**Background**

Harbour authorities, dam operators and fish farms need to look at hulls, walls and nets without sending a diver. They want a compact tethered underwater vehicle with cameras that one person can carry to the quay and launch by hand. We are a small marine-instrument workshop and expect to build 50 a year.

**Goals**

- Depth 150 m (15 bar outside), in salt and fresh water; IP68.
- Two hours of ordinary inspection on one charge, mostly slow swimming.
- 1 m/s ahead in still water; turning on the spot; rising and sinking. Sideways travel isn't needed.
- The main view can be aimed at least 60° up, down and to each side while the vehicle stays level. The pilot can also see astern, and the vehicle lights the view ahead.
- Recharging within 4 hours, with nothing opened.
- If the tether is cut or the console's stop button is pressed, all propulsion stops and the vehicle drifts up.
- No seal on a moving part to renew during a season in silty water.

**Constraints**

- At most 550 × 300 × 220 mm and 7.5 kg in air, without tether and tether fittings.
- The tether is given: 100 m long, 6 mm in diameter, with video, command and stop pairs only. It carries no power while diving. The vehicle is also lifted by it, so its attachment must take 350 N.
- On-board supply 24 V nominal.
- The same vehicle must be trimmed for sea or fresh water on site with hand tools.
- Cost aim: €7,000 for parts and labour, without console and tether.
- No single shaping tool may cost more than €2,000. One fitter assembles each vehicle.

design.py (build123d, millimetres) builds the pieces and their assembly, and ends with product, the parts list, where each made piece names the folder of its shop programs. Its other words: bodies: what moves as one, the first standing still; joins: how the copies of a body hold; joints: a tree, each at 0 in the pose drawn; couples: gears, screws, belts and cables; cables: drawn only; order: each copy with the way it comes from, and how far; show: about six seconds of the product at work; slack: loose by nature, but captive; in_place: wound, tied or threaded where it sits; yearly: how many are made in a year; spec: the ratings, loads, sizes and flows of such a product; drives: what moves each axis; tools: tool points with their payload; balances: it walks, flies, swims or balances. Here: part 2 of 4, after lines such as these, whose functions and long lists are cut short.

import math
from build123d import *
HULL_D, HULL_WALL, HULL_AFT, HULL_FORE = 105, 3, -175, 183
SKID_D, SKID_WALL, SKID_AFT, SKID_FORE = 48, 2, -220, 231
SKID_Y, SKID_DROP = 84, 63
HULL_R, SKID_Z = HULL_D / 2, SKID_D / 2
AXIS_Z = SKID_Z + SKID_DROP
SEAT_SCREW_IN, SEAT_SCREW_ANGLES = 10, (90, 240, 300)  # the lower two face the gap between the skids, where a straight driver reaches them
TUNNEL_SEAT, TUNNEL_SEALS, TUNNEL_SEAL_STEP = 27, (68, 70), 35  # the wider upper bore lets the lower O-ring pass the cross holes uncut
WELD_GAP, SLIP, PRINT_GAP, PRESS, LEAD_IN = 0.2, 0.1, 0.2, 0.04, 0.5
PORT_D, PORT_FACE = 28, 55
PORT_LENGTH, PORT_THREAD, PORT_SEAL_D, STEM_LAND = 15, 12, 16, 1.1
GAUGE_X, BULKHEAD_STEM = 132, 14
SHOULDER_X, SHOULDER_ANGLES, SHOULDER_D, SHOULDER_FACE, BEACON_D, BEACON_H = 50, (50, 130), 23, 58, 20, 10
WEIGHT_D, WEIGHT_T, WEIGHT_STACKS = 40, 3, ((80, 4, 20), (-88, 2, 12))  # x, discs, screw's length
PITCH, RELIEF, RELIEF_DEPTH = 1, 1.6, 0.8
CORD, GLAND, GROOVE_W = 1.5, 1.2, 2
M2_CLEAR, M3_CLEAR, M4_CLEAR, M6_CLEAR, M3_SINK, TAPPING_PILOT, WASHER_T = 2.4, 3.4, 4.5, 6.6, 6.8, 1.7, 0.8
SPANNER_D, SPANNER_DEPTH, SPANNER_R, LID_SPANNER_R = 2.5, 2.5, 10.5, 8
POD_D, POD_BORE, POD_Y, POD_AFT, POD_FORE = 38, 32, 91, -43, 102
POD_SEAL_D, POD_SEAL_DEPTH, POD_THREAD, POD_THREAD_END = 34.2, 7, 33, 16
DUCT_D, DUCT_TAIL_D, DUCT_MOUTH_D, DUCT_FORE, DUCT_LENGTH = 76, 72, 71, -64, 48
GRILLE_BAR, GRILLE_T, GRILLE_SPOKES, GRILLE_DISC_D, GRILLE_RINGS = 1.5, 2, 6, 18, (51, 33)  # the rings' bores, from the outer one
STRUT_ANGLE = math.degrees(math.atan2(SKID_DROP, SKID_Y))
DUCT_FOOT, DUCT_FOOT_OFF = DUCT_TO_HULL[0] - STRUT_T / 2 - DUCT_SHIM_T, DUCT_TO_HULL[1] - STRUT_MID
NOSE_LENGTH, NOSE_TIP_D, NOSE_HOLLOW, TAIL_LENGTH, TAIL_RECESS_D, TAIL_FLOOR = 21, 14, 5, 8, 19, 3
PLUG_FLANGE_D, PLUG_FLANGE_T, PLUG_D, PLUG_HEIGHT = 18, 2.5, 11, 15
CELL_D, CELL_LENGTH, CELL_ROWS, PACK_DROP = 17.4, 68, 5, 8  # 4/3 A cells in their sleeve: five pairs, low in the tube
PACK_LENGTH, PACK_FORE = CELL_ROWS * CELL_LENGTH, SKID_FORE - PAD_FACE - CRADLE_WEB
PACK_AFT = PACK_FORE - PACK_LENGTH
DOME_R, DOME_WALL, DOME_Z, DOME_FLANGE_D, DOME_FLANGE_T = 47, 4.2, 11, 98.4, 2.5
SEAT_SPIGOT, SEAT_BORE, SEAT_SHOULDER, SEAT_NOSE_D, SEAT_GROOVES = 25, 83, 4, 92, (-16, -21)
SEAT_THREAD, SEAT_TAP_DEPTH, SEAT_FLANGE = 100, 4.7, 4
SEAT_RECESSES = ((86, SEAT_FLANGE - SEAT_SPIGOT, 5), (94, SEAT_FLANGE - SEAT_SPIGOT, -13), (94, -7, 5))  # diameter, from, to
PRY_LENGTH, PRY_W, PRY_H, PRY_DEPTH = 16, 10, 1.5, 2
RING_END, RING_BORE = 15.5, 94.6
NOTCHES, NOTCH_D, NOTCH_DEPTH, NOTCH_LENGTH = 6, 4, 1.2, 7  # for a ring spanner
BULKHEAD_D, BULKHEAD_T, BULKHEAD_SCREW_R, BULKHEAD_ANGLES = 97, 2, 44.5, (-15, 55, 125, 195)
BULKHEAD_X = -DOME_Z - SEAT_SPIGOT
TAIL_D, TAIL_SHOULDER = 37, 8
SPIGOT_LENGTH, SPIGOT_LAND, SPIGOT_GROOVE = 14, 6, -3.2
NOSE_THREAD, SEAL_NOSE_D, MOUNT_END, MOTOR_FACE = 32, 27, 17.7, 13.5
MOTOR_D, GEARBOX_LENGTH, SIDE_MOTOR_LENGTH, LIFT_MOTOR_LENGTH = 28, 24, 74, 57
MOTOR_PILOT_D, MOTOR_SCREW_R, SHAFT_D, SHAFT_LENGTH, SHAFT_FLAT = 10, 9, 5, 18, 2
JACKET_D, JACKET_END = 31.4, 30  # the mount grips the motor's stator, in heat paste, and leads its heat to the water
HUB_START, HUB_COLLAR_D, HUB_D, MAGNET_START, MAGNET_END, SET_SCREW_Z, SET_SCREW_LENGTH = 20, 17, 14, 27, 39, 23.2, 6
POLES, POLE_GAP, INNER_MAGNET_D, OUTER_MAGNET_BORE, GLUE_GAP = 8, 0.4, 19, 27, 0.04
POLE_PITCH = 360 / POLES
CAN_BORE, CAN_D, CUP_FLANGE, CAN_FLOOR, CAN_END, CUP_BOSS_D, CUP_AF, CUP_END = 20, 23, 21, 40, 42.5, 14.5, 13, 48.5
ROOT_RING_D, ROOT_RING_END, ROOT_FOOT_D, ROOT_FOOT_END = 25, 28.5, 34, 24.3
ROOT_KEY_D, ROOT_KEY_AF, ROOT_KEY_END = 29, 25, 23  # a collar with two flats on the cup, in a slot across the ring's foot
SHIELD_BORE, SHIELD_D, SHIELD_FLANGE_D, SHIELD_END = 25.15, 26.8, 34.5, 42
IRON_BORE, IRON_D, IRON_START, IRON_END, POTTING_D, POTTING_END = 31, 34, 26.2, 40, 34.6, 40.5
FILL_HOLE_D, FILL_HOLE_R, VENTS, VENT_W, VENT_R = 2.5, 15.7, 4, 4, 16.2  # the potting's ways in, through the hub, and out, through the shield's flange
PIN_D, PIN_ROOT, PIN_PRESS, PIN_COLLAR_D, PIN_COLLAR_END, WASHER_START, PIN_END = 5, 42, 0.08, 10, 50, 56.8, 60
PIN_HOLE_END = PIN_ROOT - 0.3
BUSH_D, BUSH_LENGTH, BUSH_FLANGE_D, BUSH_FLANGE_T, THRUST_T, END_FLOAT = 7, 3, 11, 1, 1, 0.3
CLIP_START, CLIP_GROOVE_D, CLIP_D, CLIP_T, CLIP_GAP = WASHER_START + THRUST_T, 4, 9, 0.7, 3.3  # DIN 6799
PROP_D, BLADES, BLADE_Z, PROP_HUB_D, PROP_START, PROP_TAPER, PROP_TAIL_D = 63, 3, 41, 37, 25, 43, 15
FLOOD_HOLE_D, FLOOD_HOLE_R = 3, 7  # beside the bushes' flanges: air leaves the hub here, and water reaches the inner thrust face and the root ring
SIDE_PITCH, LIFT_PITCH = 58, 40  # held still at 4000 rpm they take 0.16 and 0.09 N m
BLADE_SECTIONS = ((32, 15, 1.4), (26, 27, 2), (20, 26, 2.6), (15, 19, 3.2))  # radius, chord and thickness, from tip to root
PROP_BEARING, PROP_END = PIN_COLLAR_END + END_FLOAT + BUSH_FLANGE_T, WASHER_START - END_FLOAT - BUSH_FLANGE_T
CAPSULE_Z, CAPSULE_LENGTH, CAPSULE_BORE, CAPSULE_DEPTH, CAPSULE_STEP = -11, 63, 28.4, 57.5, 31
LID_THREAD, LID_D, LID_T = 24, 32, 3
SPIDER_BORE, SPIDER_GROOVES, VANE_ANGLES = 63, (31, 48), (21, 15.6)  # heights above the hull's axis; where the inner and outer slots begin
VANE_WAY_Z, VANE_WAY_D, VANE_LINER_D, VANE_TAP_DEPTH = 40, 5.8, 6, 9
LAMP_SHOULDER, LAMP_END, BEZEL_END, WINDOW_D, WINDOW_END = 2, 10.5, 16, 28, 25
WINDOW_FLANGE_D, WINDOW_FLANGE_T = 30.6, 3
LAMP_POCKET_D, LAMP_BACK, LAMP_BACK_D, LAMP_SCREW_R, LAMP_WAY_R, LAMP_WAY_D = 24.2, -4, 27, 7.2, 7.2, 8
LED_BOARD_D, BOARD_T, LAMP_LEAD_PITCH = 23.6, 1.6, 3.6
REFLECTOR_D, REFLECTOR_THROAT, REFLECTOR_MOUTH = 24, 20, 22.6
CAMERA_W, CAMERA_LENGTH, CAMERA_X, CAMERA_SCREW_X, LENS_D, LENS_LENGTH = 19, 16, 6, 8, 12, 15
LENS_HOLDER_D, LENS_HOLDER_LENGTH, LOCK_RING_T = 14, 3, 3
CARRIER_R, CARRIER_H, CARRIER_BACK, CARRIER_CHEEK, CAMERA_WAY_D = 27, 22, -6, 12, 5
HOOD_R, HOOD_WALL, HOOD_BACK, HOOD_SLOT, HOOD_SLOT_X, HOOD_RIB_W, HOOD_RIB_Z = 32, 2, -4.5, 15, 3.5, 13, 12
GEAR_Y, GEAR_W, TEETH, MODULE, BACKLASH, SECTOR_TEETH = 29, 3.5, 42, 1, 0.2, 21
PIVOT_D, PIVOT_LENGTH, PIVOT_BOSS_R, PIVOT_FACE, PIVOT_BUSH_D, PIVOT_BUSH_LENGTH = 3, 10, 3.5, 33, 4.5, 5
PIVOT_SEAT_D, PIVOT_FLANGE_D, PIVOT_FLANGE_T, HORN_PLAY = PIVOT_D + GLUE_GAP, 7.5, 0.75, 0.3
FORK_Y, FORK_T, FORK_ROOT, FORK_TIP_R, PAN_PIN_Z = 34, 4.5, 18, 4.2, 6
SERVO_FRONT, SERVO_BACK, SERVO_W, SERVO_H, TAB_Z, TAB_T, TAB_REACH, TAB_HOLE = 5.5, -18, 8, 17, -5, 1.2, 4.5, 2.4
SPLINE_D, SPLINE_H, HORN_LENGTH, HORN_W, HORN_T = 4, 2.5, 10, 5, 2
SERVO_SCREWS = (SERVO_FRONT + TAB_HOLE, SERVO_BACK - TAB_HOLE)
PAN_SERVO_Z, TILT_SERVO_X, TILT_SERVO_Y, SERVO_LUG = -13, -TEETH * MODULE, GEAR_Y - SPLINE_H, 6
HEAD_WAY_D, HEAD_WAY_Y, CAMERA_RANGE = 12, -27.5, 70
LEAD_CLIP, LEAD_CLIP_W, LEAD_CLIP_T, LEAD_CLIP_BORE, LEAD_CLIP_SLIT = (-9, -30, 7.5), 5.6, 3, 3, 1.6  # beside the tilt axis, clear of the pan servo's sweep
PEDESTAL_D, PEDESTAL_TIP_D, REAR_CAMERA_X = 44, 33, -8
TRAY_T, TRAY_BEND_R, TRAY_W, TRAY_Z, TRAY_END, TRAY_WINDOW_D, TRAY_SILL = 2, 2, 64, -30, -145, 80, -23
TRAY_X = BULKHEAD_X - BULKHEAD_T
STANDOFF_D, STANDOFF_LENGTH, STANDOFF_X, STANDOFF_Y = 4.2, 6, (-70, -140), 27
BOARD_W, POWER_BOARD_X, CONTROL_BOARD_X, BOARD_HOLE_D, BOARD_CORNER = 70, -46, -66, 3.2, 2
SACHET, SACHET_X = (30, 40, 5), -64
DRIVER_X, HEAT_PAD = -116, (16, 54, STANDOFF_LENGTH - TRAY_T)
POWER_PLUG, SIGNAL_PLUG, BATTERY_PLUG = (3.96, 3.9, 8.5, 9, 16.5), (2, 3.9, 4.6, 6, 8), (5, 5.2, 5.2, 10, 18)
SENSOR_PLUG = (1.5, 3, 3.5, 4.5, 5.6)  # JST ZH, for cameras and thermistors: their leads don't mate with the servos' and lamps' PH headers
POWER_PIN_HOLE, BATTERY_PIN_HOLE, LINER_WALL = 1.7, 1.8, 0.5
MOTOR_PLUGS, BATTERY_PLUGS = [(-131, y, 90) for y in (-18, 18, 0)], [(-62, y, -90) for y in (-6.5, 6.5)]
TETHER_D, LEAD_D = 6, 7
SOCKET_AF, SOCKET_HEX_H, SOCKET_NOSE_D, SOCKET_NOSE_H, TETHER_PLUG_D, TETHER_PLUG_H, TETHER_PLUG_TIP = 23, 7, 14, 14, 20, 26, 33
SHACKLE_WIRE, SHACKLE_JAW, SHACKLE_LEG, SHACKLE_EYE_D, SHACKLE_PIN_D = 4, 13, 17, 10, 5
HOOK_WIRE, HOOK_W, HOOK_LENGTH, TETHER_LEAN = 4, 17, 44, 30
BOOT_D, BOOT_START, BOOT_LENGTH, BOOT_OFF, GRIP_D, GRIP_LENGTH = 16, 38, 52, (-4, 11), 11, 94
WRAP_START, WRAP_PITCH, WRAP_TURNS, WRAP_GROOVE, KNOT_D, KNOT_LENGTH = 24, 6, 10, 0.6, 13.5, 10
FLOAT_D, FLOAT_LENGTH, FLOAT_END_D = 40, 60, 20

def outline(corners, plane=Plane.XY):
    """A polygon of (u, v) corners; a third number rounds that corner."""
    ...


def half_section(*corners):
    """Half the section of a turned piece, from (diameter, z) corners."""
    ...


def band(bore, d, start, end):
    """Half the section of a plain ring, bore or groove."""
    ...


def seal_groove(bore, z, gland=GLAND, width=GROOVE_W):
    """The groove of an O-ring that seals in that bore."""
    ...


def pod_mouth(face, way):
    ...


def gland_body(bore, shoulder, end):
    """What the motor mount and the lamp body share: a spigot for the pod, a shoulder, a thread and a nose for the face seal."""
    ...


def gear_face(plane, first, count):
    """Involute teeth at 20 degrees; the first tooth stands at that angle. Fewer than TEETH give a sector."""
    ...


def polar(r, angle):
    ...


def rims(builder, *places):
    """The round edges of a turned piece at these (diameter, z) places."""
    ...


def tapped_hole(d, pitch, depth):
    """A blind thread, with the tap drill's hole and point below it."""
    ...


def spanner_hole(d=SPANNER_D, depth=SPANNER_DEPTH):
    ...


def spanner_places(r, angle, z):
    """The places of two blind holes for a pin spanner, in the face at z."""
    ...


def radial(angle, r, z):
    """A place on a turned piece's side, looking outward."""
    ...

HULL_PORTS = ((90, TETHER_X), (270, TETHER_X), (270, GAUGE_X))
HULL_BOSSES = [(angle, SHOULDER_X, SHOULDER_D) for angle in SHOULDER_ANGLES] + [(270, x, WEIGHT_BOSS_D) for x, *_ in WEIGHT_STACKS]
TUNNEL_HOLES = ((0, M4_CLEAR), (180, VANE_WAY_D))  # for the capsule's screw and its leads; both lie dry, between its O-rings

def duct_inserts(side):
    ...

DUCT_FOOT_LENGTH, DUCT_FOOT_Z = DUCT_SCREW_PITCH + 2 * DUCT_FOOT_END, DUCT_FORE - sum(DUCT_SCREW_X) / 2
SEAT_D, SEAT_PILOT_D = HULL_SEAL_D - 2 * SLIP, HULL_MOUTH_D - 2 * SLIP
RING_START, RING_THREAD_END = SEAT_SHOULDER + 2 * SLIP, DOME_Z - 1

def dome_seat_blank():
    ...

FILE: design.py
def pry_slots():
    """A screwdriver in each levers the seat out against its O-rings."""
    with BuildSketch() as sketch, PolarLocations(HULL_R - PRY_DEPTH + PRY_W / 2, 2):
        SlotOverall(PRY_LENGTH, PRY_W, rotation=90)
    return sketch.sketch


def make_dome_seat():
    with BuildPart() as part:
        add(dome_seat_blank())
        for recess in SEAT_RECESSES:
            revolve(band(0, *recess), mode=Mode.SUBTRACT)
        extrude(pry_slots(), PRY_H, mode=Mode.SUBTRACT)
        with Locations([radial(angle, SEAT_PILOT_D / 2, -SEAT_SCREW_IN) for angle in SEAT_SCREW_ANGLES]):
            add(tapped_hole(3, 0.5, SEAT_TAP_DEPTH), mode=Mode.SUBTRACT)
        with Locations([Plane((*polar(BULKHEAD_SCREW_R, angle), -SEAT_SPIGOT), z_dir=(0, 0, -1)) for angle in BULKHEAD_ANGLES]):
            Hole(1.5, SEAT_FLANGE)
    return part.part


def make_dome():
    with BuildPart() as part:
        with BuildSketch(Plane.XZ):
            Circle(DOME_R)
            Rectangle(DOME_FLANGE_D / 2, DOME_FLANGE_T, align=Align.MIN)
            Circle(DOME_R - DOME_WALL, mode=Mode.SUBTRACT)
            Rectangle(DOME_FLANGE_D, DOME_FLANGE_D, align=Align.MIN, mode=Mode.INTERSECT)
        revolve()
    return part.part


NOTCH_PLACES = [polar(HULL_R - NOTCH_DEPTH + NOTCH_D / 2, k * 360 / NOTCHES) for k in range(NOTCHES)]


def make_dome_ring():
    lip = DOME_Z + DOME_FLANGE_T
    with BuildPart() as part:
        revolve(half_section((SEAT_THREAD, RING_START), (HULL_D, RING_START), (HULL_D, RING_END, 2), (RING_BORE, RING_END), (RING_BORE, lip), (SEAT_THREAD, lip)))
        revolve(band(SEAT_THREAD, SEAT_THREAD + 2 * PRINT_GAP, RING_THREAD_END, lip), mode=Mode.SUBTRACT)  # thread relief
        with Locations([(x, y, RING_END) for x, y in NOTCH_PLACES]):
            Hole(NOTCH_D / 2, NOTCH_LENGTH)
    return part.part


# ---------------------------------------------------------------- Thrusters

MOTOR_SCREWS = [polar(MOTOR_SCREW_R, angle) for angle in (60, 180, 300)]
MOUNT_SPANNER, LID_SPANNER = spanner_places(SPANNER_R, 90, MOUNT_END), spanner_places(LID_SPANNER_R, 90, LID_T)
LID_SPIGOT = CAPSULE_LENGTH - CAPSULE_DEPTH
CUP_START, CUP_THREAD_END = TAIL_SHOULDER + 2 * SLIP, MOUNT_END - 2


def make_motor_mount():
    with BuildPart() as part:
        revolve(gland_body(MOTOR_PILOT_D + SLIP, TAIL_SHOULDER, MOUNT_END))
        revolve(band(0, JACKET_D, -JACKET_END, -SPIGOT_LENGTH))
        revolve(band(0, MOTOR_D + SLIP, -JACKET_END, MOTOR_FACE), mode=Mode.SUBTRACT)
        revolve(seal_groove(POD_SEAL_D, SPIGOT_GROOVE), mode=Mode.SUBTRACT)
        revolve(band(NOSE_THREAD - 2 * RELIEF_DEPTH, NOSE_THREAD, TAIL_SHOULDER, TAIL_SHOULDER + RELIEF), mode=Mode.SUBTRACT)
        chamfer(rims(part, (POD_THREAD, -SPIGOT_LENGTH), (NOSE_THREAD, MOUNT_END - GLAND), (MOTOR_D + SLIP, -JACKET_END), (JACKET_D, -JACKET_END)), LEAD_IN)
        with Locations([(x, y, MOUNT_END) for x, y in MOTOR_SCREWS]):
            CounterSinkHole(M3_CLEAR / 2, M3_SINK / 2, MOUNT_END - MOTOR_FACE, 90)
        with Locations(MOUNT_SPANNER):
            add(spanner_hole(), mode=Mode.SUBTRACT)
    return part.part


def gear_motor(length):
    """Brushless motor, wound on its case, and planetary gearhead; the mounting face is at z = 0."""
    with BuildPart() as part:
        revolve(half_section((0, -length), (MOTOR_D, -length, 1), (MOTOR_D, 0),
                             (MOTOR_PILOT_D, 0), (MOTOR_PILOT_D, 2), (SHAFT_D + 0.04, 2), (SHAFT_D + 0.04, -12), (0, -12)))
        chamfer(rims(part, (MOTOR_D, 0)), LEAD_IN)
        with Locations(MOTOR_SCREWS):
            Hole(1.5, 5)
        revolve(band(MOTOR_D - 0.6, MOTOR_D, -GEARBOX_LENGTH - 0.5, -GEARBOX_LENGTH), mode=Mode.SUBTRACT)
    return part.part


def make_side_motor():
    return gear_motor(SIDE_MOTOR_LENGTH)


def make_vertical_motor():
    return gear_motor(LIFT_MOTOR_LENGTH)


def make_motor_shaft():
    with BuildPart() as part:
        revolve(band(0, SHAFT_D, -12, SHAFT_LENGTH))
        chamfer(rims(part, (SHAFT_D, SHAFT_LENGTH)), 0.3)
        with Locations((SHAFT_FLAT, 0, 4)):
            Box(SHAFT_D, SHAFT_D, SHAFT_LENGTH, align=(Align.MIN, Align.CENTER, Align.MIN), mode=Mode.SUBTRACT)
    return part.part


def make_rotor_hub():
    with BuildPart() as part:
        revolve(half_section((SHAFT_D + 0.02, HUB_START), (HUB_COLLAR_D, HUB_START), (HUB_COLLAR_D, MAGNET_START), (HUB_D, MAGNET_START), (HUB_D, MAGNET_END), (SHAFT_D + 0.02, MAGNET_END)))
        chamfer(rims(part, (HUB_COLLAR_D, HUB_START), (HUB_D, MAGNET_END)), 0.3)
        with Locations(radial(0, HUB_COLLAR_D / 2, SET_SCREW_Z)):
            Hole(1.5, HUB_COLLAR_D / 2 - 1)
    return part.part


def arc_magnet(bore, d):
    with BuildPart() as part:
        revolve(band(bore, d, MAGNET_START, MAGNET_END), revolution_arc=POLE_PITCH - POLE_GAP)
    return part.part


def make_inner_north_magnet():
    return arc_magnet(HUB_D + GLUE_GAP, INNER_MAGNET_D)


def make_inner_south_magnet():
    return arc_magnet(HUB_D + GLUE_GAP, INNER_MAGNET_D)


def make_outer_north_magnet():
    return arc_magnet(OUTER_MAGNET_BORE, IRON_BORE - GLUE_GAP)


def make_outer_south_magnet():
    return arc_magnet(OUTER_MAGNET_BORE, IRON_BORE - GLUE_GAP)


def make_sealing_cup():
    """A socket spanner tightens it by the hexagon on its boss."""
    with BuildPart() as part:
        revolve(half_section((NOSE_THREAD, CUP_START), (TAIL_D, CUP_START), (TAIL_D, CUP_FLANGE, 1.5), (ROOT_KEY_D, CUP_FLANGE), (ROOT_KEY_D, ROOT_KEY_END), (CAN_D, ROOT_KEY_END, 0.5),
                             (CAN_D, CAN_END, 1), (CUP_BOSS_D, CAN_END, 0.5), (CUP_BOSS_D, CUP_END), (0, CUP_END), (0, CAN_FLOOR), (CAN_BORE, CAN_FLOOR), (CAN_BORE, MOUNT_END), (NOSE_THREAD, MOUNT_END)))
        revolve(band(NOSE_THREAD, NOSE_THREAD + 2 * PRINT_GAP, CUP_THREAD_END, MOUNT_END), mode=Mode.SUBTRACT)
        revolve(band(0, PIN_D, PIN_HOLE_END, CUP_END), mode=Mode.SUBTRACT)
        chamfer(rims(part, (CAN_BORE, MOUNT_END)), LEAD_IN)
        with BuildSketch(Plane.XY.offset(CUP_END)):
            Circle(CUP_BOSS_D)
            RegularPolygon(CUP_AF / 2, 6, major_radius=False, mode=Mode.SUBTRACT)
        extrude(amount=CAN_END + LEAD_IN - CUP_END, mode=Mode.SUBTRACT)
        with BuildSketch(Plane.XY.offset(CUP_FLANGE)):
            Circle(TAIL_D / 2)
            Rectangle(TAIL_D, ROOT_KEY_AF, mode=Mode.SUBTRACT)
        extrude(amount=ROOT_KEY_END - CUP_FLANGE, mode=Mode.SUBTRACT)
    return part.part


ROOT_SLOT_W, ROOT_SLOT_END = ROOT_KEY_AF + SLIP, ROOT_KEY_END + SLIP


def make_root_ring():
    """The slot in its foot keeps it from turning, and the foot lies captive between cup and shield: its light fit, which eases at depth, only centres it."""
    bore, mouth = CAN_D - PRESS, CAN_D - PRESS + 2 * LEAD_IN
    with BuildPart() as part:
        revolve(half_section((mouth, CUP_FLANGE), (ROOT_FOOT_D, CUP_FLANGE), (ROOT_FOOT_D, ROOT_FOOT_END), (ROOT_RING_D, ROOT_FOOT_END), (ROOT_RING_D, ROOT_RING_END),
                             (bore, ROOT_RING_END), (bore, ROOT_SLOT_END + LEAD_IN), (mouth, ROOT_SLOT_END)))
        chamfer(rims(part, (ROOT_RING_D, ROOT_RING_END), (ROOT_FOOT_D, ROOT_FOOT_END)), 0.3)
        with BuildSketch(Plane.XY.offset(CUP_FLANGE)):
            Rectangle(ROOT_FOOT_D + 2, ROOT_SLOT_W)
        extrude(amount=ROOT_SLOT_END - CUP_FLANGE, mode=Mode.SUBTRACT)
    return part.part


def make_propeller_pin():
    """Its root is knurled, and bites in the sealing cup; a clip keeps the propeller on, so nothing twists it."""
    root, journal = PIN_D + PIN_PRESS, PIN_D - 0.04
    with BuildPart() as part:
        revolve(half_section((0, PIN_ROOT), (root, PIN_ROOT), (root, CUP_END), (PIN_COLLAR_D, CUP_END), (PIN_COLLAR_D, PIN_COLLAR_END), (journal, PIN_COLLAR_END), (journal, PIN_END), (0, PIN_END)))
        revolve(band(CLIP_GROOVE_D, PIN_D, CLIP_START - 0.05, CLIP_START + CLIP_T), mode=Mode.SUBTRACT)
        chamfer(rims(part, (root, PIN_ROOT), (journal, PIN_END)), 0.3)
    return part.part


def make_thrust_washer():
    with BuildPart() as part:
        revolve(band(PIN_D + SLIP, PIN_COLLAR_D, 0, THRUST_T))
    return part.part


def make_rotor_ring():
    with BuildPart() as part:
        revolve(half_section((IRON_BORE, IRON_START), (IRON_D, IRON_START), (IRON_D, IRON_END), (IRON_BORE - 2, IRON_END), (IRON_BORE - 2, MAGNET_END), (IRON_BORE, MAGNET_END)))
        chamfer(rims(part, (IRON_D, IRON_END), (IRON_BORE, IRON_START)), 0.3)
    return part.part


VENT_ANGLES = [(k + 0.5) * 360 / VENTS for k in range(VENTS)]


def shield_vents():
    """Notches in the flange's rim; each opens the rooms inside and outside the rotor's ring."""
    with BuildSketch(Plane.XY.offset(PROP_START)) as sketch:
        with PolarLocations(VENT_R + VENT_W / 2, VENTS, start_angle=VENT_ANGLES[0]):
            SlotCenterToCenter(VENT_W, VENT_W)
        Circle(POTTING_D / 2, mode=Mode.INTERSECT)
    return sketch.sketch


def fill_holes():
    """Through the back of the propeller's hub, one between each two blades."""
    with BuildSketch(Plane.XY.offset(POTTING_END)) as sketch, PolarLocations(FILL_HOLE_R, BLADES):
        Circle(FILL_HOLE_D / 2)
    return sketch.sketch


def hub_section():
    with BuildSketch(Plane.XZ) as sketch:
        with BuildLine():
            Polyline((PROP_TAIL_D / 2, PROP_END), (0, PROP_END), (0, PROP_START), (PROP_HUB_D / 2, PROP_START), (PROP_HUB_D / 2, PROP_TAPER))
            TangentArc((PROP_HUB_D / 2, PROP_TAPER), (PROP_TAIL_D / 2, PROP_END), tangent=(0, 1))
        make_face()
    return sketch.sketch


def make_rotor_shield():
    """Covers the outer magnets' faces and turns with them; its mouth runs on the root ring."""
    with BuildPart() as part:
        revolve(half_section((SHIELD_BORE, PROP_START), (SHIELD_FLANGE_D, PROP_START), (SHIELD_FLANGE_D, IRON_START), (SHIELD_D, IRON_START), (SHIELD_D, SHIELD_END), (SHIELD_BORE, SHIELD_END)))
        chamfer(rims(part, (SHIELD_BORE, PROP_START)), 0.3)
        extrude(shield_vents(), IRON_START - PROP_START, mode=Mode.SUBTRACT)
    return part.part


def make_rotor_potting():
    """Epoxy fills all the room between shield and hub, so that no water reaches the magnets or their ring.
    Mouth up and under vacuum, it is pressed in through the hub's holes until it stands in the shield's notches; both are trimmed flush."""
    with BuildPart() as part:
        revolve(band(SHIELD_D, POTTING_D, IRON_START, POTTING_END))
        add(make_rotor_ring(), mode=Mode.SUBTRACT)
        revolve(band(OUTER_MAGNET_BORE, IRON_BORE, MAGNET_START, MAGNET_END), mode=Mode.SUBTRACT)
        extrude(shield_vents(), IRON_START - PROP_START)
        extrude(fill_holes(), PROP_END - POTTING_END)
        revolve(hub_section(), mode=Mode.INTERSECT)
    return part.part


def propeller(pitch):
    """Three symmetrical blades of constant pitch on a hub that holds the outer rotor."""
    with BuildPart() as blade:
        for r, chord, thickness in BLADE_SECTIONS:
            with BuildSketch(Plane.YZ.offset(r)), Locations((0, BLADE_Z)):
                Ellipse(chord / 2, thickness / 2, rotation=math.degrees(math.atan(pitch / (2 * math.pi * r))))
        loft()
        revolve(band(0, PROP_D - SLIP, 0, PROP_END), mode=Mode.INTERSECT)
    with BuildPart() as part:
        revolve(hub_section())
        with PolarLocations(0, BLADES, start_angle=60):
            add(blade.part)
        revolve(half_section((0, PROP_START), (POTTING_D, PROP_START), (POTTING_D, POTTING_END), (SHIELD_D + PRINT_GAP, POTTING_END), (SHIELD_D + PRINT_GAP, CAN_END + 1),
                             (CUP_BOSS_D + 2, PROP_BEARING), (BUSH_D, PROP_BEARING), (BUSH_D, PROP_END), (0, PROP_END)), mode=Mode.SUBTRACT)
        extrude(fill_holes(), PROP_END - POTTING_END, mode=Mode.SUBTRACT)
        with Locations((0, 0, PROP_END)), PolarLocations(FLOOD_HOLE_R, BLADES, start_angle=180 / BLADES):
            Hole(FLOOD_HOLE_D / 2, PROP_END - CUP_END)
    return part.part


def make_right_propeller():
    return propeller(SIDE_PITCH)


def make_vertical_propeller():
    return propeller(LIFT_PITCH)


def make_left_propeller():
    with BuildPart() as part:
        add(mirror(make_right_propeller(), Plane.XZ, mode=Mode.PRIVATE))
    return part.part


def spider_windows():
    """The water's two ways past the vanes; a rib halves each, to keep fingers out."""
    width = ((SPIDER_BORE - POD_D) / 2 - GRILLE_BAR) / 2
    with BuildSketch(Plane.XY.offset(-CAPSULE_LENGTH)) as sketch:
        for start in (0, 180):
            for d, turn in zip((POD_D + width, SPIDER_BORE - width), VANE_ANGLES):
                with BuildLine(mode=Mode.PRIVATE) as middle:
                    CenterArc((0, 0), d / 2, start + turn, 180 - 2 * turn)
                SlotArc(middle.line.edge(), width)
    return sketch.sketch


SPIDER_D = [d - SLIP for d in TUNNEL_SEALS]
VANE_SCREW, VANE_WAY = (radial(angle, SPIDER_D[1] / 2, CAPSULE_Z - VANE_WAY_Z) for angle, _ in TUNNEL_HOLES)


def capsule_blank():
    seat, step = CAPSULE_Z - TUNNEL_SEAT, CAPSULE_Z - TUNNEL_SEAL_STEP - LEAD_IN
    with BuildPart() as part:
        revolve(half_section((LID_THREAD, -CAPSULE_LENGTH), (SPIDER_D[1], -CAPSULE_LENGTH), (SPIDER_D[1], step - 2 * LEAD_IN), (SPIDER_D[0], step), (SPIDER_D[0], seat), (POD_D, seat), (POD_D, 0),
                             (POD_BORE, 0), (POD_BORE, -CAPSULE_STEP), (CAPSULE_BORE, -CAPSULE_STEP), (CAPSULE_BORE, -CAPSULE_DEPTH), (LID_THREAD, -CAPSULE_DEPTH)))
        revolve(pod_mouth(0, -1), mode=Mode.SUBTRACT)
        for bore, height in zip(TUNNEL_SEALS, SPIDER_GROOVES):
            revolve(seal_groove(bore, CAPSULE_Z - height), mode=Mode.SUBTRACT)
        chamfer(rims(part, (SPIDER_D[0], seat), (SPIDER_D[1], -CAPSULE_LENGTH)), LEAD_IN)
    return part.part


def make_capsule():
    """Motor housing, two vanes and a ring in one piece. The ring is piloted in the tunnel's bores and stops on its seat; a screw from the dry side clocks and keeps it."""
    with BuildPart() as part:
        add(capsule_blank())
        extrude(spider_windows(), CAPSULE_LENGTH, dir=(0, 0, 1), mode=Mode.SUBTRACT)
        with Locations(VANE_WAY):
            Hole(VANE_WAY_D / 2, SPIDER_D[1] / 2)
        with Locations(VANE_SCREW):
            add(tapped_hole(4, 0.7, VANE_TAP_DEPTH), mode=Mode.SUBTRACT)
    return part.part


def make_capsule_lid():
    """The vertical motor's leads hang out here while it is screwed home, and are then fed through the aft vane."""
    with BuildPart() as part:
        revolve(half_section((0, -LID_SPIGOT), (LID_THREAD, -LID_SPIGOT), (LID_THREAD, 0), (SEAL_NOSE_D, 0), (SEAL_NOSE_D, GLAND), (LID_D, GLAND), (LID_D, LID_T, 1), (0, LID_T)))
        revolve(band(LID_THREAD - 2 * RELIEF_DEPTH, LID_THREAD, -RELIEF, 0), mode=Mode.SUBTRACT)
        chamfer(rims(part, (LID_THREAD, -LID_SPIGOT)), LEAD_IN)
        with Locations(LID_SPANNER):
            add(spanner_hole(), mode=Mode.SUBTRACT)
    return part.part


# ---------------------------------------------------------------- Lamps

LAMP_SCREWS, LAMP_SPANNER = ((0, LAMP_SCREW_R), (0, -LAMP_SCREW_R)), spanner_places(SPANNER_R, 45, LAMP_SHOULDER)
BEZEL_START, BEZEL_THREAD_END = LAMP_SHOULDER + 2 * SLIP, LAMP_END - 1


def make_lamp_body():
    with BuildPart() as part:
        revolve(gland_body(0, LAMP_SHOULDER, LAMP_END))
        revolve(band(0, LAMP_BACK_D, -SPIGOT_LENGTH, LAMP_BACK), mode=Mode.SUBTRACT)
        revolve(band(0, LAMP_POCKET_D, LAMP_SHOULDER, LAMP_END), mode=Mode.SUBTRACT)
        revolve(seal_groove(POD_SEAL_D, SPIGOT_GROOVE), mode=Mode.SUBTRACT)
        revolve(band(NOSE_THREAD - 2 * RELIEF_DEPTH, NOSE_THREAD, LAMP_SHOULDER, LAMP_SHOULDER + RELIEF), mode=Mode.SUBTRACT)
        chamfer(rims(part, (POD_THREAD, -SPIGOT_LENGTH), (NOSE_THREAD, LAMP_END - GLAND)), LEAD_IN)
        with Locations(LAMP_SCREWS):
            Hole(1)
        with Locations((-LAMP_WAY_R, 0)):
            Hole(LAMP_WAY_D / 2)
        with Locations(LAMP_SPANNER):
            add(spanner_hole(), mode=Mode.SUBTRACT)
    return part.part


def make_lamp_board():
    with BuildPart() as part:
        with BuildSketch():
            Circle(LED_BOARD_D / 2)
            with Locations(LAMP_SCREWS):
                Circle(1.1, mode=Mode.SUBTRACT)
        extrude(amount=BOARD_T)
    return part.part


def make_reflector():
    with BuildPart() as part:
        revolve(half_section((REFLECTOR_THROAT, LAMP_SHOULDER + BOARD_T), (REFLECTOR_D, LAMP_SHOULDER + BOARD_T), (REFLECTOR_D, LAMP_END - SLIP), (REFLECTOR_MOUTH, LAMP_END - SLIP)))
    return part.part


def make_lamp_window():
    flange = LAMP_END + WINDOW_FLANGE_T
    with BuildPart() as part:
        revolve(half_section((0, LAMP_END), (WINDOW_FLANGE_D, LAMP_END), (WINDOW_FLANGE_D, flange), (WINDOW_D, flange), (WINDOW_D, WINDOW_END, 7), (0, WINDOW_END)))
    return part.part


def make_lamp_bezel():
    lip = LAMP_END + WINDOW_FLANGE_T
    with BuildPart() as part:
        revolve(half_section((NOSE_THREAD, BEZEL_START), (TAIL_D, BEZEL_START), (TAIL_D, BEZEL_END, 2), (WINDOW_D + 3 * SLIP, BEZEL_END), (WINDOW_D + 3 * SLIP, lip), (NOSE_THREAD, lip)))
        revolve(band(NOSE_THREAD, NOSE_THREAD + 2 * PRINT_GAP, BEZEL_THREAD_END, lip), mode=Mode.SUBTRACT)  # thread relief
    return part.part


# ---------------------------------------------------------------- Cameras; x looks out through the dome

CAMERA_POCKET = CAMERA_W + 2 * PRINT_GAP
LENS_START, LENS_END = CAMERA_LENGTH + LENS_HOLDER_LENGTH, CAMERA_LENGTH + LENS_LENGTH


def across(y, x=0, z=0):
    """A place whose z points outboard."""
    return Plane((x, y, z), x_dir=(1, 0, 0), z_dir=(0, math.copysign(1, y), 0))


def bulkhead_face():
    with BuildSketch(Plane.YZ.offset(TRAY_X)) as sketch:
        Circle(BULKHEAD_D / 2)
        with Locations([polar(BULKHEAD_SCREW_R, angle) for angle in BULKHEAD_ANGLES]):
            Circle(M3_CLEAR / 2, mode=Mode.SUBTRACT)
    return sketch.sketch


def make_camera():
    with BuildPart() as part:
        Box(CAMERA_LENGTH, CAMERA_W, CAMERA_W, align=(Align.MIN, Align.CENTER, Align.CENTER))
        fillet(part.edges().filter_by(Axis.X), 2)
        with BuildSketch(Plane.XY):
            add(outline([(CAMERA_LENGTH, 0), (CAMERA_LENGTH, LENS_HOLDER_D / 2), (LENS_START, LENS_HOLDER_D / 2), (LENS_START, LENS_D / 2),
                         (LENS_END, LENS_D / 2, 0.8), (LENS_END, 4), (LENS_END - 1, 3), (LENS_END - 0.5, 0)]))
        revolve(axis=Axis.X)
        with Locations([across(side * CAMERA_W / 2, CAMERA_SCREW_X) for side in (1, -1)]):
            Hole(1, 4)
    return part.part


def make_lens_ring():
    """Locks the lens's focus against its holder."""
    with BuildPart() as part:
        revolve(band(LENS_D, LENS_HOLDER_D, 0, LOCK_RING_T))
        revolve(band(LENS_HOLDER_D - 0.6, LENS_HOLDER_D, LOCK_RING_T / 2 - 0.3, LOCK_RING_T / 2 + 0.3), mode=Mode.SUBTRACT)
    return part.part


def make_camera_carrier():
    with BuildPart() as part:
        Sphere(CARRIER_R, rotation=(0, 0, 180))
        with Locations((CARRIER_BACK, 0, 0)):
            Box(2 * CARRIER_R, 2 * CARRIER_R + 2, CARRIER_H, align=(Align.MIN, Align.CENTER, Align.CENTER), mode=Mode.INTERSECT)
        with BuildSketch(Plane.YZ.offset(CAMERA_X)):
            RectangleRounded(CAMERA_POCKET, CAMERA_POCKET, 2)
        extrude(amount=CARRIER_R, mode=Mode.SUBTRACT)
        with Locations([across(side * CARRIER_R, CAMERA_X + CAMERA_SCREW_X) for side in (1, -1)]):
            CounterBoreHole(M2_CLEAR / 2, 2.3, CARRIER_R - CARRIER_CHEEK, CARRIER_R)
        with Locations(Plane.YZ):
            Hole(CAMERA_WAY_D / 2)
        with Locations((0, 0, CARRIER_H / 2)):
            Hole(PIVOT_SEAT_D / 2, CARRIER_H / 2)
        with BuildSketch(Plane.XY.offset(PAN_SERVO_Z + SPLINE_H + HORN_T)):
            SlotOverall(HORN_LENGTH + HORN_PLAY, HORN_W + HORN_PLAY)
        extrude(amount=-SPLINE_H - HORN_T, mode=Mode.SUBTRACT)
    return part.part

def make_camera_hood():
    tab_face, tail = PAN_SERVO_Z + TAB_Z, SERVO_BACK - TAB_REACH - 1
    with BuildPart() as part:
        Sphere(HOOD_R, rotation=(0, 0, 180))
        with BuildPart(mode=Mode.SUBTRACT):
            Sphere(HOOD_R - HOOD_WALL, rotation=(0, 0, 180))
            with Locations((0, 0, HOOD_RIB_Z + HOOD_R / 2), (0, 0, -HOOD_RIB_Z - HOOD_R / 2)):  # ribs for the pan pivot and servo
                Box(2 * HOOD_R, HOOD_RIB_W, HOOD_R, mode=Mode.SUBTRACT)
        split(bisect_by=Plane.YZ.offset(HOOD_BACK))
        with Locations((HOOD_SLOT_X, 0, 0)):
            Box(HOOD_R, 3 * HOOD_R, HOOD_SLOT, align=(Align.MIN, Align.CENTER, Align.CENTER), mode=Mode.SUBTRACT)
        with Locations((tail, 0, tab_face)):
            Box(-tail, HOOD_RIB_W, -HOOD_RIB_Z - tab_face, align=(Align.MIN, Align.CENTER, Align.MIN))
        with Locations((SERVO_FRONT + TAB_REACH + 1, 0, tab_face)):
            Box(2 * HOOD_R, SERVO_W + 1, HOOD_R, align=(Align.MAX, Align.CENTER, Align.MAX), mode=Mode.SUBTRACT)
        with Locations(((SERVO_FRONT + SERVO_BACK) / 2, 0, tab_face)):
            Box(SERVO_FRONT - SERVO_BACK + 2 * PRINT_GAP, SERVO_W + 2 * PRINT_GAP, 2 * HOOD_RIB_Z + 2, mode=Mode.SUBTRACT)
        with Locations([(x, 0, tab_face) for x in SERVO_SCREWS]):
            Hole(TAPPING_PILOT / 2, -HOOD_RIB_Z - tab_face)
        extrude(gear_face(across(GEAR_Y), 180 - (SECTOR_TEETH - 1) * 180 / TEETH, SECTOR_TEETH), GEAR_W, dir=(0, 1, 0))
        with Locations([across(side * GEAR_Y) for side in (1, -1)]):
            Cylinder(PIVOT_BOSS_R - SLIP, PIVOT_FACE - GEAR_Y, align=(Align.CENTER, Align.CENTER, Align.MIN))
        x, y, z = LEAD_CLIP
        for side in (1, -1):  # clips for the camera's and the pan servo's leads
            with BuildSketch(Plane.XY.offset(side * z)), Locations((x, y)):
                Circle(LEAD_CLIP_W / 2)
                Rectangle(HOOD_BACK + 2 - x, LEAD_CLIP_W, align=(Align.MIN, Align.CENTER))
                Circle(LEAD_CLIP_BORE / 2, mode=Mode.SUBTRACT)
                Rectangle(LEAD_CLIP_SLIT, LEAD_CLIP_W, align=(Align.CENTER, Align.MAX), mode=Mode.SUBTRACT)
            extrude(amount=LEAD_CLIP_T / 2, both=True)
        with Locations(Plane.XZ):
            Hole(PIVOT_SEAT_D / 2)
        with Locations((0, 0, HOOD_R)):
            Hole(PIVOT_BUSH_D / 2, HOOD_R - HOOD_RIB_Z)
    return part.part


def make_tilt_gear():
    with BuildPart() as part:
        extrude(gear_face(Plane.XY, 180 / TEETH + 90, TEETH), GEAR_W, dir=(0, 0, 1))
        with BuildSketch():
            SlotOverall(HORN_LENGTH + HORN_PLAY, HORN_W + HORN_PLAY)
        extrude(amount=HORN_T, mode=Mode.SUBTRACT)
        Hole(M2_CLEAR / 2)
        with PolarLocations(12, 6):
            Hole(4)
    return part.part


def make_camera_frame():
    tab_face = TILT_SERVO_Y + TAB_Z
    with BuildPart() as part:
        extrude(bulkhead_face(), BULKHEAD_T)
        for side in (1, -1):
            with BuildSketch(across(side * FORK_Y)):
                Polygon((BULKHEAD_X, -FORK_ROOT / 2), (0, -FORK_TIP_R), (0, FORK_TIP_R), (BULKHEAD_X, FORK_ROOT / 2), align=None)
                Circle(FORK_TIP_R)
            extrude(amount=FORK_T)
        with Locations(Plane.XZ):
            Hole(PIVOT_BUSH_D / 2)
        for x, way in zip(SERVO_SCREWS, (1, -1)):  # lugs for the tilt servo
            with Locations((TRAY_X, tab_face, -x - way * 0.8)):
                Box(SERVO_W, SERVO_LUG, SERVO_LUG, align=(Align.MAX, Align.MIN, Align.CENTER))
            with Locations(across(tab_face, TILT_SERVO_X, -x)):
                Hole(TAPPING_PILOT / 2, SERVO_LUG)
        with BuildSketch(Plane.YZ.offset(TRAY_X)):  # for the gear and the leads
            with Locations((GEAR_Y + GEAR_W / 2, 0)):
                Rectangle(GEAR_W + 1.2, (TEETH + 4) * MODULE)
            with Locations((HEAD_WAY_Y, 0)):
                Circle(HEAD_WAY_D / 2)
        extrude(amount=BULKHEAD_T, mode=Mode.SUBTRACT)
    return part.part


def make_rear_camera_mount():
    """Its flange lies behind the tray's arch, so that the tray bears on the dome seat."""
    front = REAR_CAMERA_X + CAMERA_LENGTH
    with BuildPart() as part:
        extrude(bulkhead_face(), -BULKHEAD_T)
        split(bisect_by=Plane.XY.offset(TRAY_SILL - 2))
        revolve(outline([(TRAY_X, 0), (TRAY_X, PEDESTAL_D / 2), (front, PEDESTAL_TIP_D / 2, 3), (front, 0)]), Axis.X)
        revolve(outline([(TRAY_X - BULKHEAD_T, 0), (TRAY_X - BULKHEAD_T, PEDESTAL_D / 2 - 2), (REAR_CAMERA_X - 2, PEDESTAL_TIP_D / 2), (REAR_CAMERA_X - 2, 0)]), Axis.X, mode=Mode.SUBTRACT)
        with BuildSketch(Plane.YZ.offset(REAR_CAMERA_X)):
            RectangleRounded(CAMERA_POCKET, CAMERA_POCKET, 2)
        extrude(amount=CAMERA_LENGTH, mode=Mode.SUBTRACT)
        with Locations([across(side * CARRIER_R, REAR_CAMERA_X + CAMERA_SCREW_X) for side in (1, -1)]):
            CounterBoreHole(M2_CLEAR / 2, 2.3, CARRIER_R - CARRIER_CHEEK, CARRIER_R)
        with Locations(Plane.YZ):
            Hole(CAMERA_WAY_D / 2)
    return part.part


def make_servo():
    """The output's axis is z, and the case's top is at z = 0."""
    with BuildPart() as part:
        with Locations((SERVO_BACK, 0, 0)):
            Box(SERVO_FRONT - SERVO_BACK, SERVO_W, SERVO_H, align=(Align.MIN, Align.CENTER, Align.MAX))
        with Locations((SERVO_BACK - TAB_REACH, 0, TAB_Z)):
            Box(SERVO_FRONT - SERVO_BACK + 2 * TAB_REACH, SERVO_W, TAB_T, align=(Align.MIN, Align.CENTER, Align.MAX))
        fillet(part.edges().filter_by(Axis.Z), 0.8)
        with Locations([(x, 0) for x in SERVO_SCREWS]):
            Hole(M2_CLEAR / 2)
        Hole(SPLINE_D / 2 + 0.02, 8)
    return part.part


def make_servo_horn():
    with BuildPart() as part:
        revolve(band(0, SPLINE_D, -8, SPLINE_H))
        with BuildSketch(Plane.XY.offset(SPLINE_H)):
            SlotOverall(HORN_LENGTH, HORN_W)
        extrude(amount=HORN_T)
        with Locations((0, 0, SPLINE_H + HORN_T)):
            Hole(1, 6)
    return part.part


# ---------------------------------------------------------------- Trays and boards

STANDOFFS = [(x, side * STANDOFF_Y) for x in STANDOFF_X for side in (1, -1)]
TRAY_BEND_X, TRAY_BEND_Z = TRAY_X - TRAY_T - TRAY_BEND_R, TRAY_Z + TRAY_BEND_R


def tray_arch():
    """The upright of the tray, in (y, z): an arch on a foot that runs into the bend."""
    with BuildSketch() as sketch:
        Circle(BULKHEAD_D / 2)
        with Locations((0, TRAY_BEND_Z)):
            Rectangle(BULKHEAD_D, BULKHEAD_D, align=(Align.CENTER, Align.MAX), mode=Mode.SUBTRACT)
        with BuildSketch(mode=Mode.SUBTRACT):
            Circle(TRAY_WINDOW_D / 2)
            with Locations((0, TRAY_SILL)):
                Rectangle(BULKHEAD_D, BULKHEAD_D, align=(Align.CENTER, Align.MAX), mode=Mode.SUBTRACT)
        with Locations([polar(BULKHEAD_SCREW_R, angle) for angle in BULKHEAD_ANGLES]):
            Circle(M3_CLEAR / 2, mode=Mode.SUBTRACT)
    return sketch.sketch


def make_tray():
    with BuildPart() as part:
        extrude(Plane.YZ.offset(TRAY_X) * tray_arch(), TRAY_T, dir=(-1, 0, 0))
        with BuildSketch(Plane.XZ):
            with Locations((TRAY_BEND_X, TRAY_BEND_Z)):
                Circle(TRAY_BEND_R + TRAY_T)
                Circle(TRAY_BEND_R, mode=Mode.SUBTRACT)
                Rectangle(TRAY_W, TRAY_W, align=(Align.MIN, Align.MAX), mode=Mode.INTERSECT)
        extrude(amount=TRAY_W / 2, both=True)
        extrude(Pos(0, 0, TRAY_Z) * tray_shelf(), TRAY_T, dir=(0, 0, -1))
    return part.part


def tray_shelf():
    with BuildSketch() as sketch:
        add(outline([(TRAY_END, -TRAY_W / 2, 3), (TRAY_BEND_X, -TRAY_W / 2), (TRAY_BEND_X, TRAY_W / 2), (TRAY_END, TRAY_W / 2, 3)]))
        with Locations(STANDOFFS):
            Circle(STANDOFF_D / 2, mode=Mode.SUBTRACT)
    return sketch.sketch


def circuit_board(start):
    with BuildPart() as part:
        with BuildSketch():
            with Locations(((start + TRAY_END) / 2, 0)):
                RectangleRounded(start - TRAY_END, BOARD_W, BOARD_CORNER)
            with Locations(STANDOFFS):
                Circle(BOARD_HOLE_D / 2, mode=Mode.SUBTRACT)
        extrude(amount=BOARD_T)
    return part.part


def make_power_board():
    with BuildPart() as part:
        add(circuit_board(POWER_BOARD_X))
        for plugs, size, ways, hole in ((BATTERY_PLUGS, BATTERY_PLUG, 2, BATTERY_PIN_HOLE), (MOTOR_PLUGS, POWER_PLUG, 3, POWER_PIN_HOLE)):
            with Locations([plug[:2] for plug in plugs]), GridLocations(0, size[0], 1, ways):
                Hole(hole / 2)
    return part.part


def make_control_board():
    return circuit_board(CONTROL_BOARD_X)


def connector(ways, pitch, ends, width, header, mated):
    """A shrouded header with its keyed plug in it; the row of pins runs along x."""
    length = (ways - 1) * pitch + ends
    with BuildPart() as part:
        Box(length, width, header, align=(Align.CENTER, Align.CENTER, Align.MIN))
        with Locations((0, 0, header)):
            Box(length - 1.2, width - 1.2, mated - header, align=(Align.CENTER, Align.CENTER, Align.MIN))
        with Locations((0, width / 2 - 0.6, header)):
            Box(pitch, 1.2, (mated - header) / 2, align=(Align.CENTER, Align.CENTER, Align.MIN))
    return part.part


def make_battery_connector():
    return connector(2, *BATTERY_PLUG)  # XT30


def make_motor_connector():
    return connector(3, *POWER_PLUG)  # JST VH


def make_signal_connector(ways):
    return connector(ways, *SIGNAL_PLUG)  # JST PH and PHD


def make_sensor_connector(ways):
    return connector(ways, *SENSOR_PLUG)  # JST ZH


def make_coupler(length, thickness, width, pitch):
    """A keyed in-line plug in its socket; the leads run along x, side by side in z."""
    with BuildPart() as part:
        Box(length, thickness, width)
        chamfer(part.edges().filter_by(Axis.X).group_by(Axis.Y)[-1], pitch / 2)
    return part.part


def make_heat_pad():
    """Drawn as the board squeezes it."""
    with BuildPart() as part:
        Box(*HEAT_PAD, align=(Align.CENTER, Align.CENTER, Align.MIN))
    return part.part


def make_sachet():
    with BuildPart() as part:
        Box(*SACHET, align=(Align.CENTER, Align.CENTER, Align.MAX))
        fillet(part.edges().filter_by(Axis.Z), 4)
    return part.part


def make_depth_gauge():
    with BuildPart() as part:
        with BuildSketch():
            RegularPolygon(PLUG_FLANGE_D / 2 + 0.5, 6, major_radius=False)
        extrude(amount=6)
        revolve(band(0, PORT_THREAD, -BULKHEAD_STEM, 0))
        revolve(band(0, 4, 4, 6), mode=Mode.SUBTRACT)
    return part.part


# ---------------------------------------------------------------- Tether

def make_tether_socket():
    with BuildPart() as part:
        with BuildSketch():
            RegularPolygon(SOCKET_AF / 2, 6, major_radius=False)
        extrude(amount=SOCKET_HEX_H)
        revolve(half_section((0, 0), (SOCKET_AF + 5, 0), (SOCKET_AF + 5, SOCKET_HEX_H - 1.5), (SOCKET_AF - 0.5, SOCKET_HEX_H), (0, SOCKET_HEX_H)), mode=Mode.INTERSECT)
        revolve(band(0, PORT_THREAD, -BULKHEAD_STEM, 0))
        revolve(band(0, SOCKET_NOSE_D, SOCKET_HEX_H, SOCKET_HEX_H + SOCKET_NOSE_H))
    return part.part


def make_tether_plug():
    with BuildPart() as part:
        revolve(half_section((SOCKET_NOSE_D, 0), (TETHER_PLUG_D, 0), (TETHER_PLUG_D, TETHER_PLUG_H, 2), (LEAD_D + 4, TETHER_PLUG_H + 1), (LEAD_D + 2, TETHER_PLUG_TIP),
                             (0, TETHER_PLUG_TIP), (0, SOCKET_NOSE_H + 1), (SOCKET_NOSE_D, SOCKET_NOSE_H + 1)))
        with Locations((0, 0, 3)), PolarLocations(TETHER_PLUG_D / 2 + 0.5, 10):
            Cylinder(1.2, TETHER_PLUG_H, align=(Align.CENTER, Align.CENTER, Align.MIN), mode=Mode.SUBTRACT)
    return part.part


SHACKLE_R, SHACKLE_OUT = (SHACKLE_JAW + SHACKLE_WIRE) / 2 + 0.5, SHACKLE_JAW / 2 + SHACKLE_WIRE + 1


def make_shackle():
    """The pin lies along y."""
    with BuildPart() as part:
        with BuildLine(Plane.YZ):
            Line((-SHACKLE_R, 0), (-SHACKLE_R, SHACKLE_LEG))
            ThreePointArc((-SHACKLE_R, SHACKLE_LEG), (0, SHACKLE_LEG + SHACKLE_R), (SHACKLE_R, SHACKLE_LEG))
            Line((SHACKLE_R, SHACKLE_LEG), (SHACKLE_R, 0))
        with BuildSketch(Plane((0, -SHACKLE_R, 0))):
            Circle(SHACKLE_WIRE / 2)
        sweep()
        with Locations(across(SHACKLE_R), across(-SHACKLE_R)):
            Cylinder(SHACKLE_EYE_D / 2, SHACKLE_WIRE + 1)
        with Locations(Plane.XZ):
            Hole(SHACKLE_PIN_D / 2)
    return part.part


def make_shackle_pin():
    with BuildPart() as part:
        revolve(half_section((0, -2 * SHACKLE_OUT), (SHACKLE_PIN_D, -2 * SHACKLE_OUT), (SHACKLE_PIN_D, 0), (8, 0), (8, 1.5), (0, 1.5)))
        with Locations(Plane.XZ * Pos(0, 4.5)):
            Cylinder(4, 2.4)
            Hole(1.25)
    return part.part


def make_snap_hook():
    """A ring of wire in the plane XZ; its lower bend passes through the origin."""
    with BuildPart() as part:
        with BuildSketch(Plane.XZ) as path:
            with Locations((0, HOOK_LENGTH / 2)):
                SlotOverall(HOOK_LENGTH, HOOK_W, rotation=90)
        ring = path.sketch.wire()
        with BuildSketch(Plane(ring @ 0, z_dir=ring % 0), mode=Mode.PRIVATE) as wire:
            Circle(HOOK_WIRE / 2)
        sweep(wire.sketch, ring)
        with Locations((HOOK_W / 2, 0, HOOK_LENGTH / 2)):  # the gate, shut
            Cylinder(HOOK_WIRE / 2 + 0.6, HOOK_LENGTH / 3)
    return part.part


def make_splice_boot():
    with BuildPart() as part:
        revolve(half_section((LEAD_D, 0), (LEAD_D + 3, 0), (BOOT_D, BOOT_LENGTH / 3, 20), (BOOT_D, BOOT_LENGTH, 3), (LEAD_D, BOOT_LENGTH)))
    return part.part


def make_tether_grip():
    with BuildPart() as part:
        revolve(half_section((TETHER_D, 0), (GRIP_D + 3, 0), (GRIP_D + 3, 14), (GRIP_D, 20), (GRIP_D, GRIP_LENGTH - KNOT_LENGTH),
                             (KNOT_D, GRIP_LENGTH - KNOT_LENGTH, 1), (KNOT_D, GRIP_LENGTH, 3), (TETHER_D, GRIP_LENGTH)))
        for z in (WRAP_START + k * WRAP_PITCH for k in range(WRAP_TURNS)):
            revolve(band(GRIP_D - WRAP_GROOVE, GRIP_D, z, z + WRAP_GROOVE), mode=Mode.SUBTRACT)
    return part.part


def make_float():
    end = FLOAT_LENGTH / 2
    with BuildPart() as part:
        with BuildSketch(Plane.XZ):
            with BuildLine():
                Polyline((FLOAT_END_D / 2, end), (TETHER_D / 2, end), (TETHER_D / 2, -end), (FLOAT_END_D / 2, -end))
                ThreePointArc((FLOAT_END_D / 2, -end), (FLOAT_D / 2, 0), (FLOAT_END_D / 2, end))
            make_face()
        revolve()
        revolve(band(FLOAT_D - 2, FLOAT_D + 1, -0.6, 0.6), mode=Mode.SUBTRACT)
    return part.part


# ---------------------------------------------------------------- Standard parts

def make_screw(d, length, head_d, head_h, key, form="cap"):
    """ISO 4762 (cap), ISO 7380 (button) or ISO 10642 (countersunk)."""
    head, top = {"cap": ([(d, 0), (head_d, 0), (head_d, head_h, d / 10)], head_h),
                 "button": ([(d, 0), (head_d, 0), (head_d, head_h / 6), (head_d * 0.8, head_h * 0.7), (head_d * 0.45, head_h)], head_h),
                 "countersunk": ([(d, -head_h), (head_d, 0)], 0)}[form]
    with BuildPart() as part:
        revolve(half_section((0, -length), (d * 0.8, -length), (d, d / 10 - length), *head, (0, top)))
        with BuildSketch(Plane.XY.offset(top)):
            RegularPolygon(key / 2, 6, major_radius=False)
        extrude(amount=-head_h * 0.55, mode=Mode.SUBTRACT)
    return part.part


def make_tapping_screw():
    with BuildPart() as part:
        revolve(half_section((0, -6.5), (0.4, -6.5), (2.2, -4.7), (2.2, 0), (4.2, 0), (4.2, 1.1), (2.8, 1.8), (0, 1.8)))
        with Locations((0, 0, 1.8)):
            Box(2, 0.5, 1.6, mode=Mode.SUBTRACT)
            Box(0.5, 2, 1.6, mode=Mode.SUBTRACT)
    return part.part


def make_set_screw():
    with BuildPart() as part:
        revolve(half_section((0, -SET_SCREW_LENGTH), (2.3, -SET_SCREW_LENGTH), (3, 0.4 - SET_SCREW_LENGTH), (3, 0), (0, 0)))
        with BuildSketch():
            RegularPolygon(0.75, 6, major_radius=False)
        extrude(amount=-1.5, mode=Mode.SUBTRACT)
    return part.part


def make_lock_nut():
    with BuildPart() as part:
        with BuildSketch():
            RegularPolygon(3.5, 6, major_radius=False)
        extrude(amount=3.2)
        revolve(half_section((0, 3.2), (6.6, 3.2), (5.6, 5), (0, 5)))
        Hole(2)
    return part.part


def make_e_clip():
    with BuildPart() as part:
        with BuildSketch():
            Circle(CLIP_D / 2)
            Circle(CLIP_GROOVE_D / 2, mode=Mode.SUBTRACT)
            Rectangle(CLIP_D, CLIP_GAP, align=(Align.MIN, Align.CENTER), mode=Mode.SUBTRACT)
        extrude(amount=CLIP_T)
    return part.part


def make_sleeve(bore, d, start, end):
    """Washers, inserts, standoffs and liners."""
    with BuildPart() as part:
        revolve(band(bore, d, start, end))
    return part.part


def make_liner(way, start, end):
    """Keeps the leads off the metal of a wire way"""
    return make_sleeve(way - 2 * LINER_WALL, way - GLUE_GAP, start, end)


def make_flanged_bush(bore, d, length, flange_d, flange_t):
    with BuildPart() as part:
        revolve(band(bore, flange_d, -flange_t, 0))
        revolve(band(bore, d + PRESS, 0, length - flange_t))
    return part.part


def make_dowel():
    with BuildPart() as part:
        revolve(band(0, PIVOT_D, 0, PIVOT_LENGTH))
        chamfer(part.edges().filter_by(GeomType.CIRCLE), 0.3)
    return part.part


def make_o_ring(bore, cord):
    with BuildPart() as part:
        Torus((bore + cord) / 2, cord / 2)
    return part.part


def make_stretched_o_ring(seal_d, gland=GLAND, cord=CORD):
    """As it lies between its groove's root and the bore, pressing on both."""
    return make_o_ring(seal_d - gland - cord, cord)


# ---------------------------------------------------------------- Places

SIDES = (1, -1)  # port, starboard
FLIP = Rot(180, 0, 0)


def place(origin, z, x):
    return Plane(origin, x_dir=x, z_dir=z).location


def point(where, *xyz):
    return (where * Pos(*xyz)).position


HULL = place((0, 0, AXIS_Z), (1, 0, 0), (0, 1, 0))
WINGS = [HULL, HULL * Rot(0, 0, 180)]
STRUTS = [HULL * Rot(0, 0, -STRUT_ANGLE), HULL * Rot(0, 0, 180 + STRUT_ANGLE)]
PORTS = [HULL * radial(angle, PORT_FACE, z).location for angle, z in HULL_PORTS]
SHOULDERS, WEIGHT_BOSSES = ([HULL * radial(angle, face, z).location for angle, z, _ in bosses] for bosses, face in ((HULL_BOSSES[:2], SHOULDER_FACE), (HULL_BOSSES[2:], PORT_FACE)))
WEIGHTS = [(at, count) for at, (_, count, _) in zip(WEIGHT_BOSSES, WEIGHT_STACKS)]
SKIDS = [HULL * Pos(side * SKID_Y, -SKID_DROP, 0) for side in SIDES]
SKID_NOSES = [skid * Pos(0, 0, SKID_FORE) for skid in SKIDS]
SKID_TAILS = [skid * Pos(0, 0, SKID_AFT) * Rot(0, 180, 0) for skid in SKIDS]
PACKS = [skid * Pos(0, -PACK_DROP, PACK_FORE) for skid in SKIDS]
FORE_CRADLES, AFT_CRADLES = [skid * Pos(0, 0, PACK_FORE) for skid in SKIDS], [skid * Pos(0, 0, PACK_AFT) * Rot(0, 180, 0) for skid in SKIDS]
VALVES = [tail * Pos(0, 0, TAIL_FLOOR) for tail in SKID_TAILS]
DUCTS = [place((DUCT_FORE, side * POD_Y, AXIS_Z), (-1, 0, 0), (0, -side * SKID_DROP, -SKID_Y)) for side in SIDES]
DUCT_FEET = [duct * foot.location for duct, side in zip(DUCTS, SIDES) for foot in duct_inserts(side)]
DUCT_SHIMS = [duct * place((DUCT_FOOT, side * DUCT_FOOT_OFF, DUCT_FOOT_Z), (1, 0, 0), (0, 0, 1)) for duct, side in zip(DUCTS, SIDES)]
THRUSTERS = [place((POD_AFT, side * POD_Y, AXIS_Z), (-1, 0, 0), (0, side, 0)) for side in SIDES] + [place((0, 0, AXIS_Z + CAPSULE_Z), (0, 0, -1), (1, 0, 0))]
LID = THRUSTERS[2] * Pos(0, 0, -CAPSULE_LENGTH) * FLIP
VANES = [Pos(0, 0, AXIS_Z) * radial(angle, 0, VANE_WAY_Z).location for angle, _ in TUNNEL_HOLES]
NORTH_POLES, SOUTH_POLES = ([thruster * Rot(0, 0, k * POLE_PITCH) for thruster in THRUSTERS for k in range(first, POLES, 2)] for first in (0, 1))
MOTORS = [thruster * Pos(0, 0, MOTOR_FACE) for thruster in THRUSTERS]
LAMPS = [place((POD_FORE, side * POD_Y, AXIS_Z), (1, 0, 0), (0, side, 0)) for side in SIDES]
ENDS = [HULL * Pos(0, 0, HULL_FORE), HULL * Pos(0, 0, HULL_AFT) * Rot(0, 180, 0)]
FORE, AFT = Pos(HULL_FORE + DOME_Z, 0, AXIS_Z), Pos(HULL_AFT - DOME_Z, 0, AXIS_Z) * Rot(0, 0, 180)
STERN = AFT * Pos(BULKHEAD_T, 0, 0)  # the aft tray
TRAYS = FORE, STERN
CAMERAS = [FORE * Pos(CAMERA_X, 0, 0), AFT * Pos(REAR_CAMERA_X, 0, 0)]
LENS_SEAT = place((LENS_START, 0, 0), (1, 0, 0), (0, 1, 0))
PAN_SERVO = FORE * Pos(0, 0, PAN_SERVO_Z)
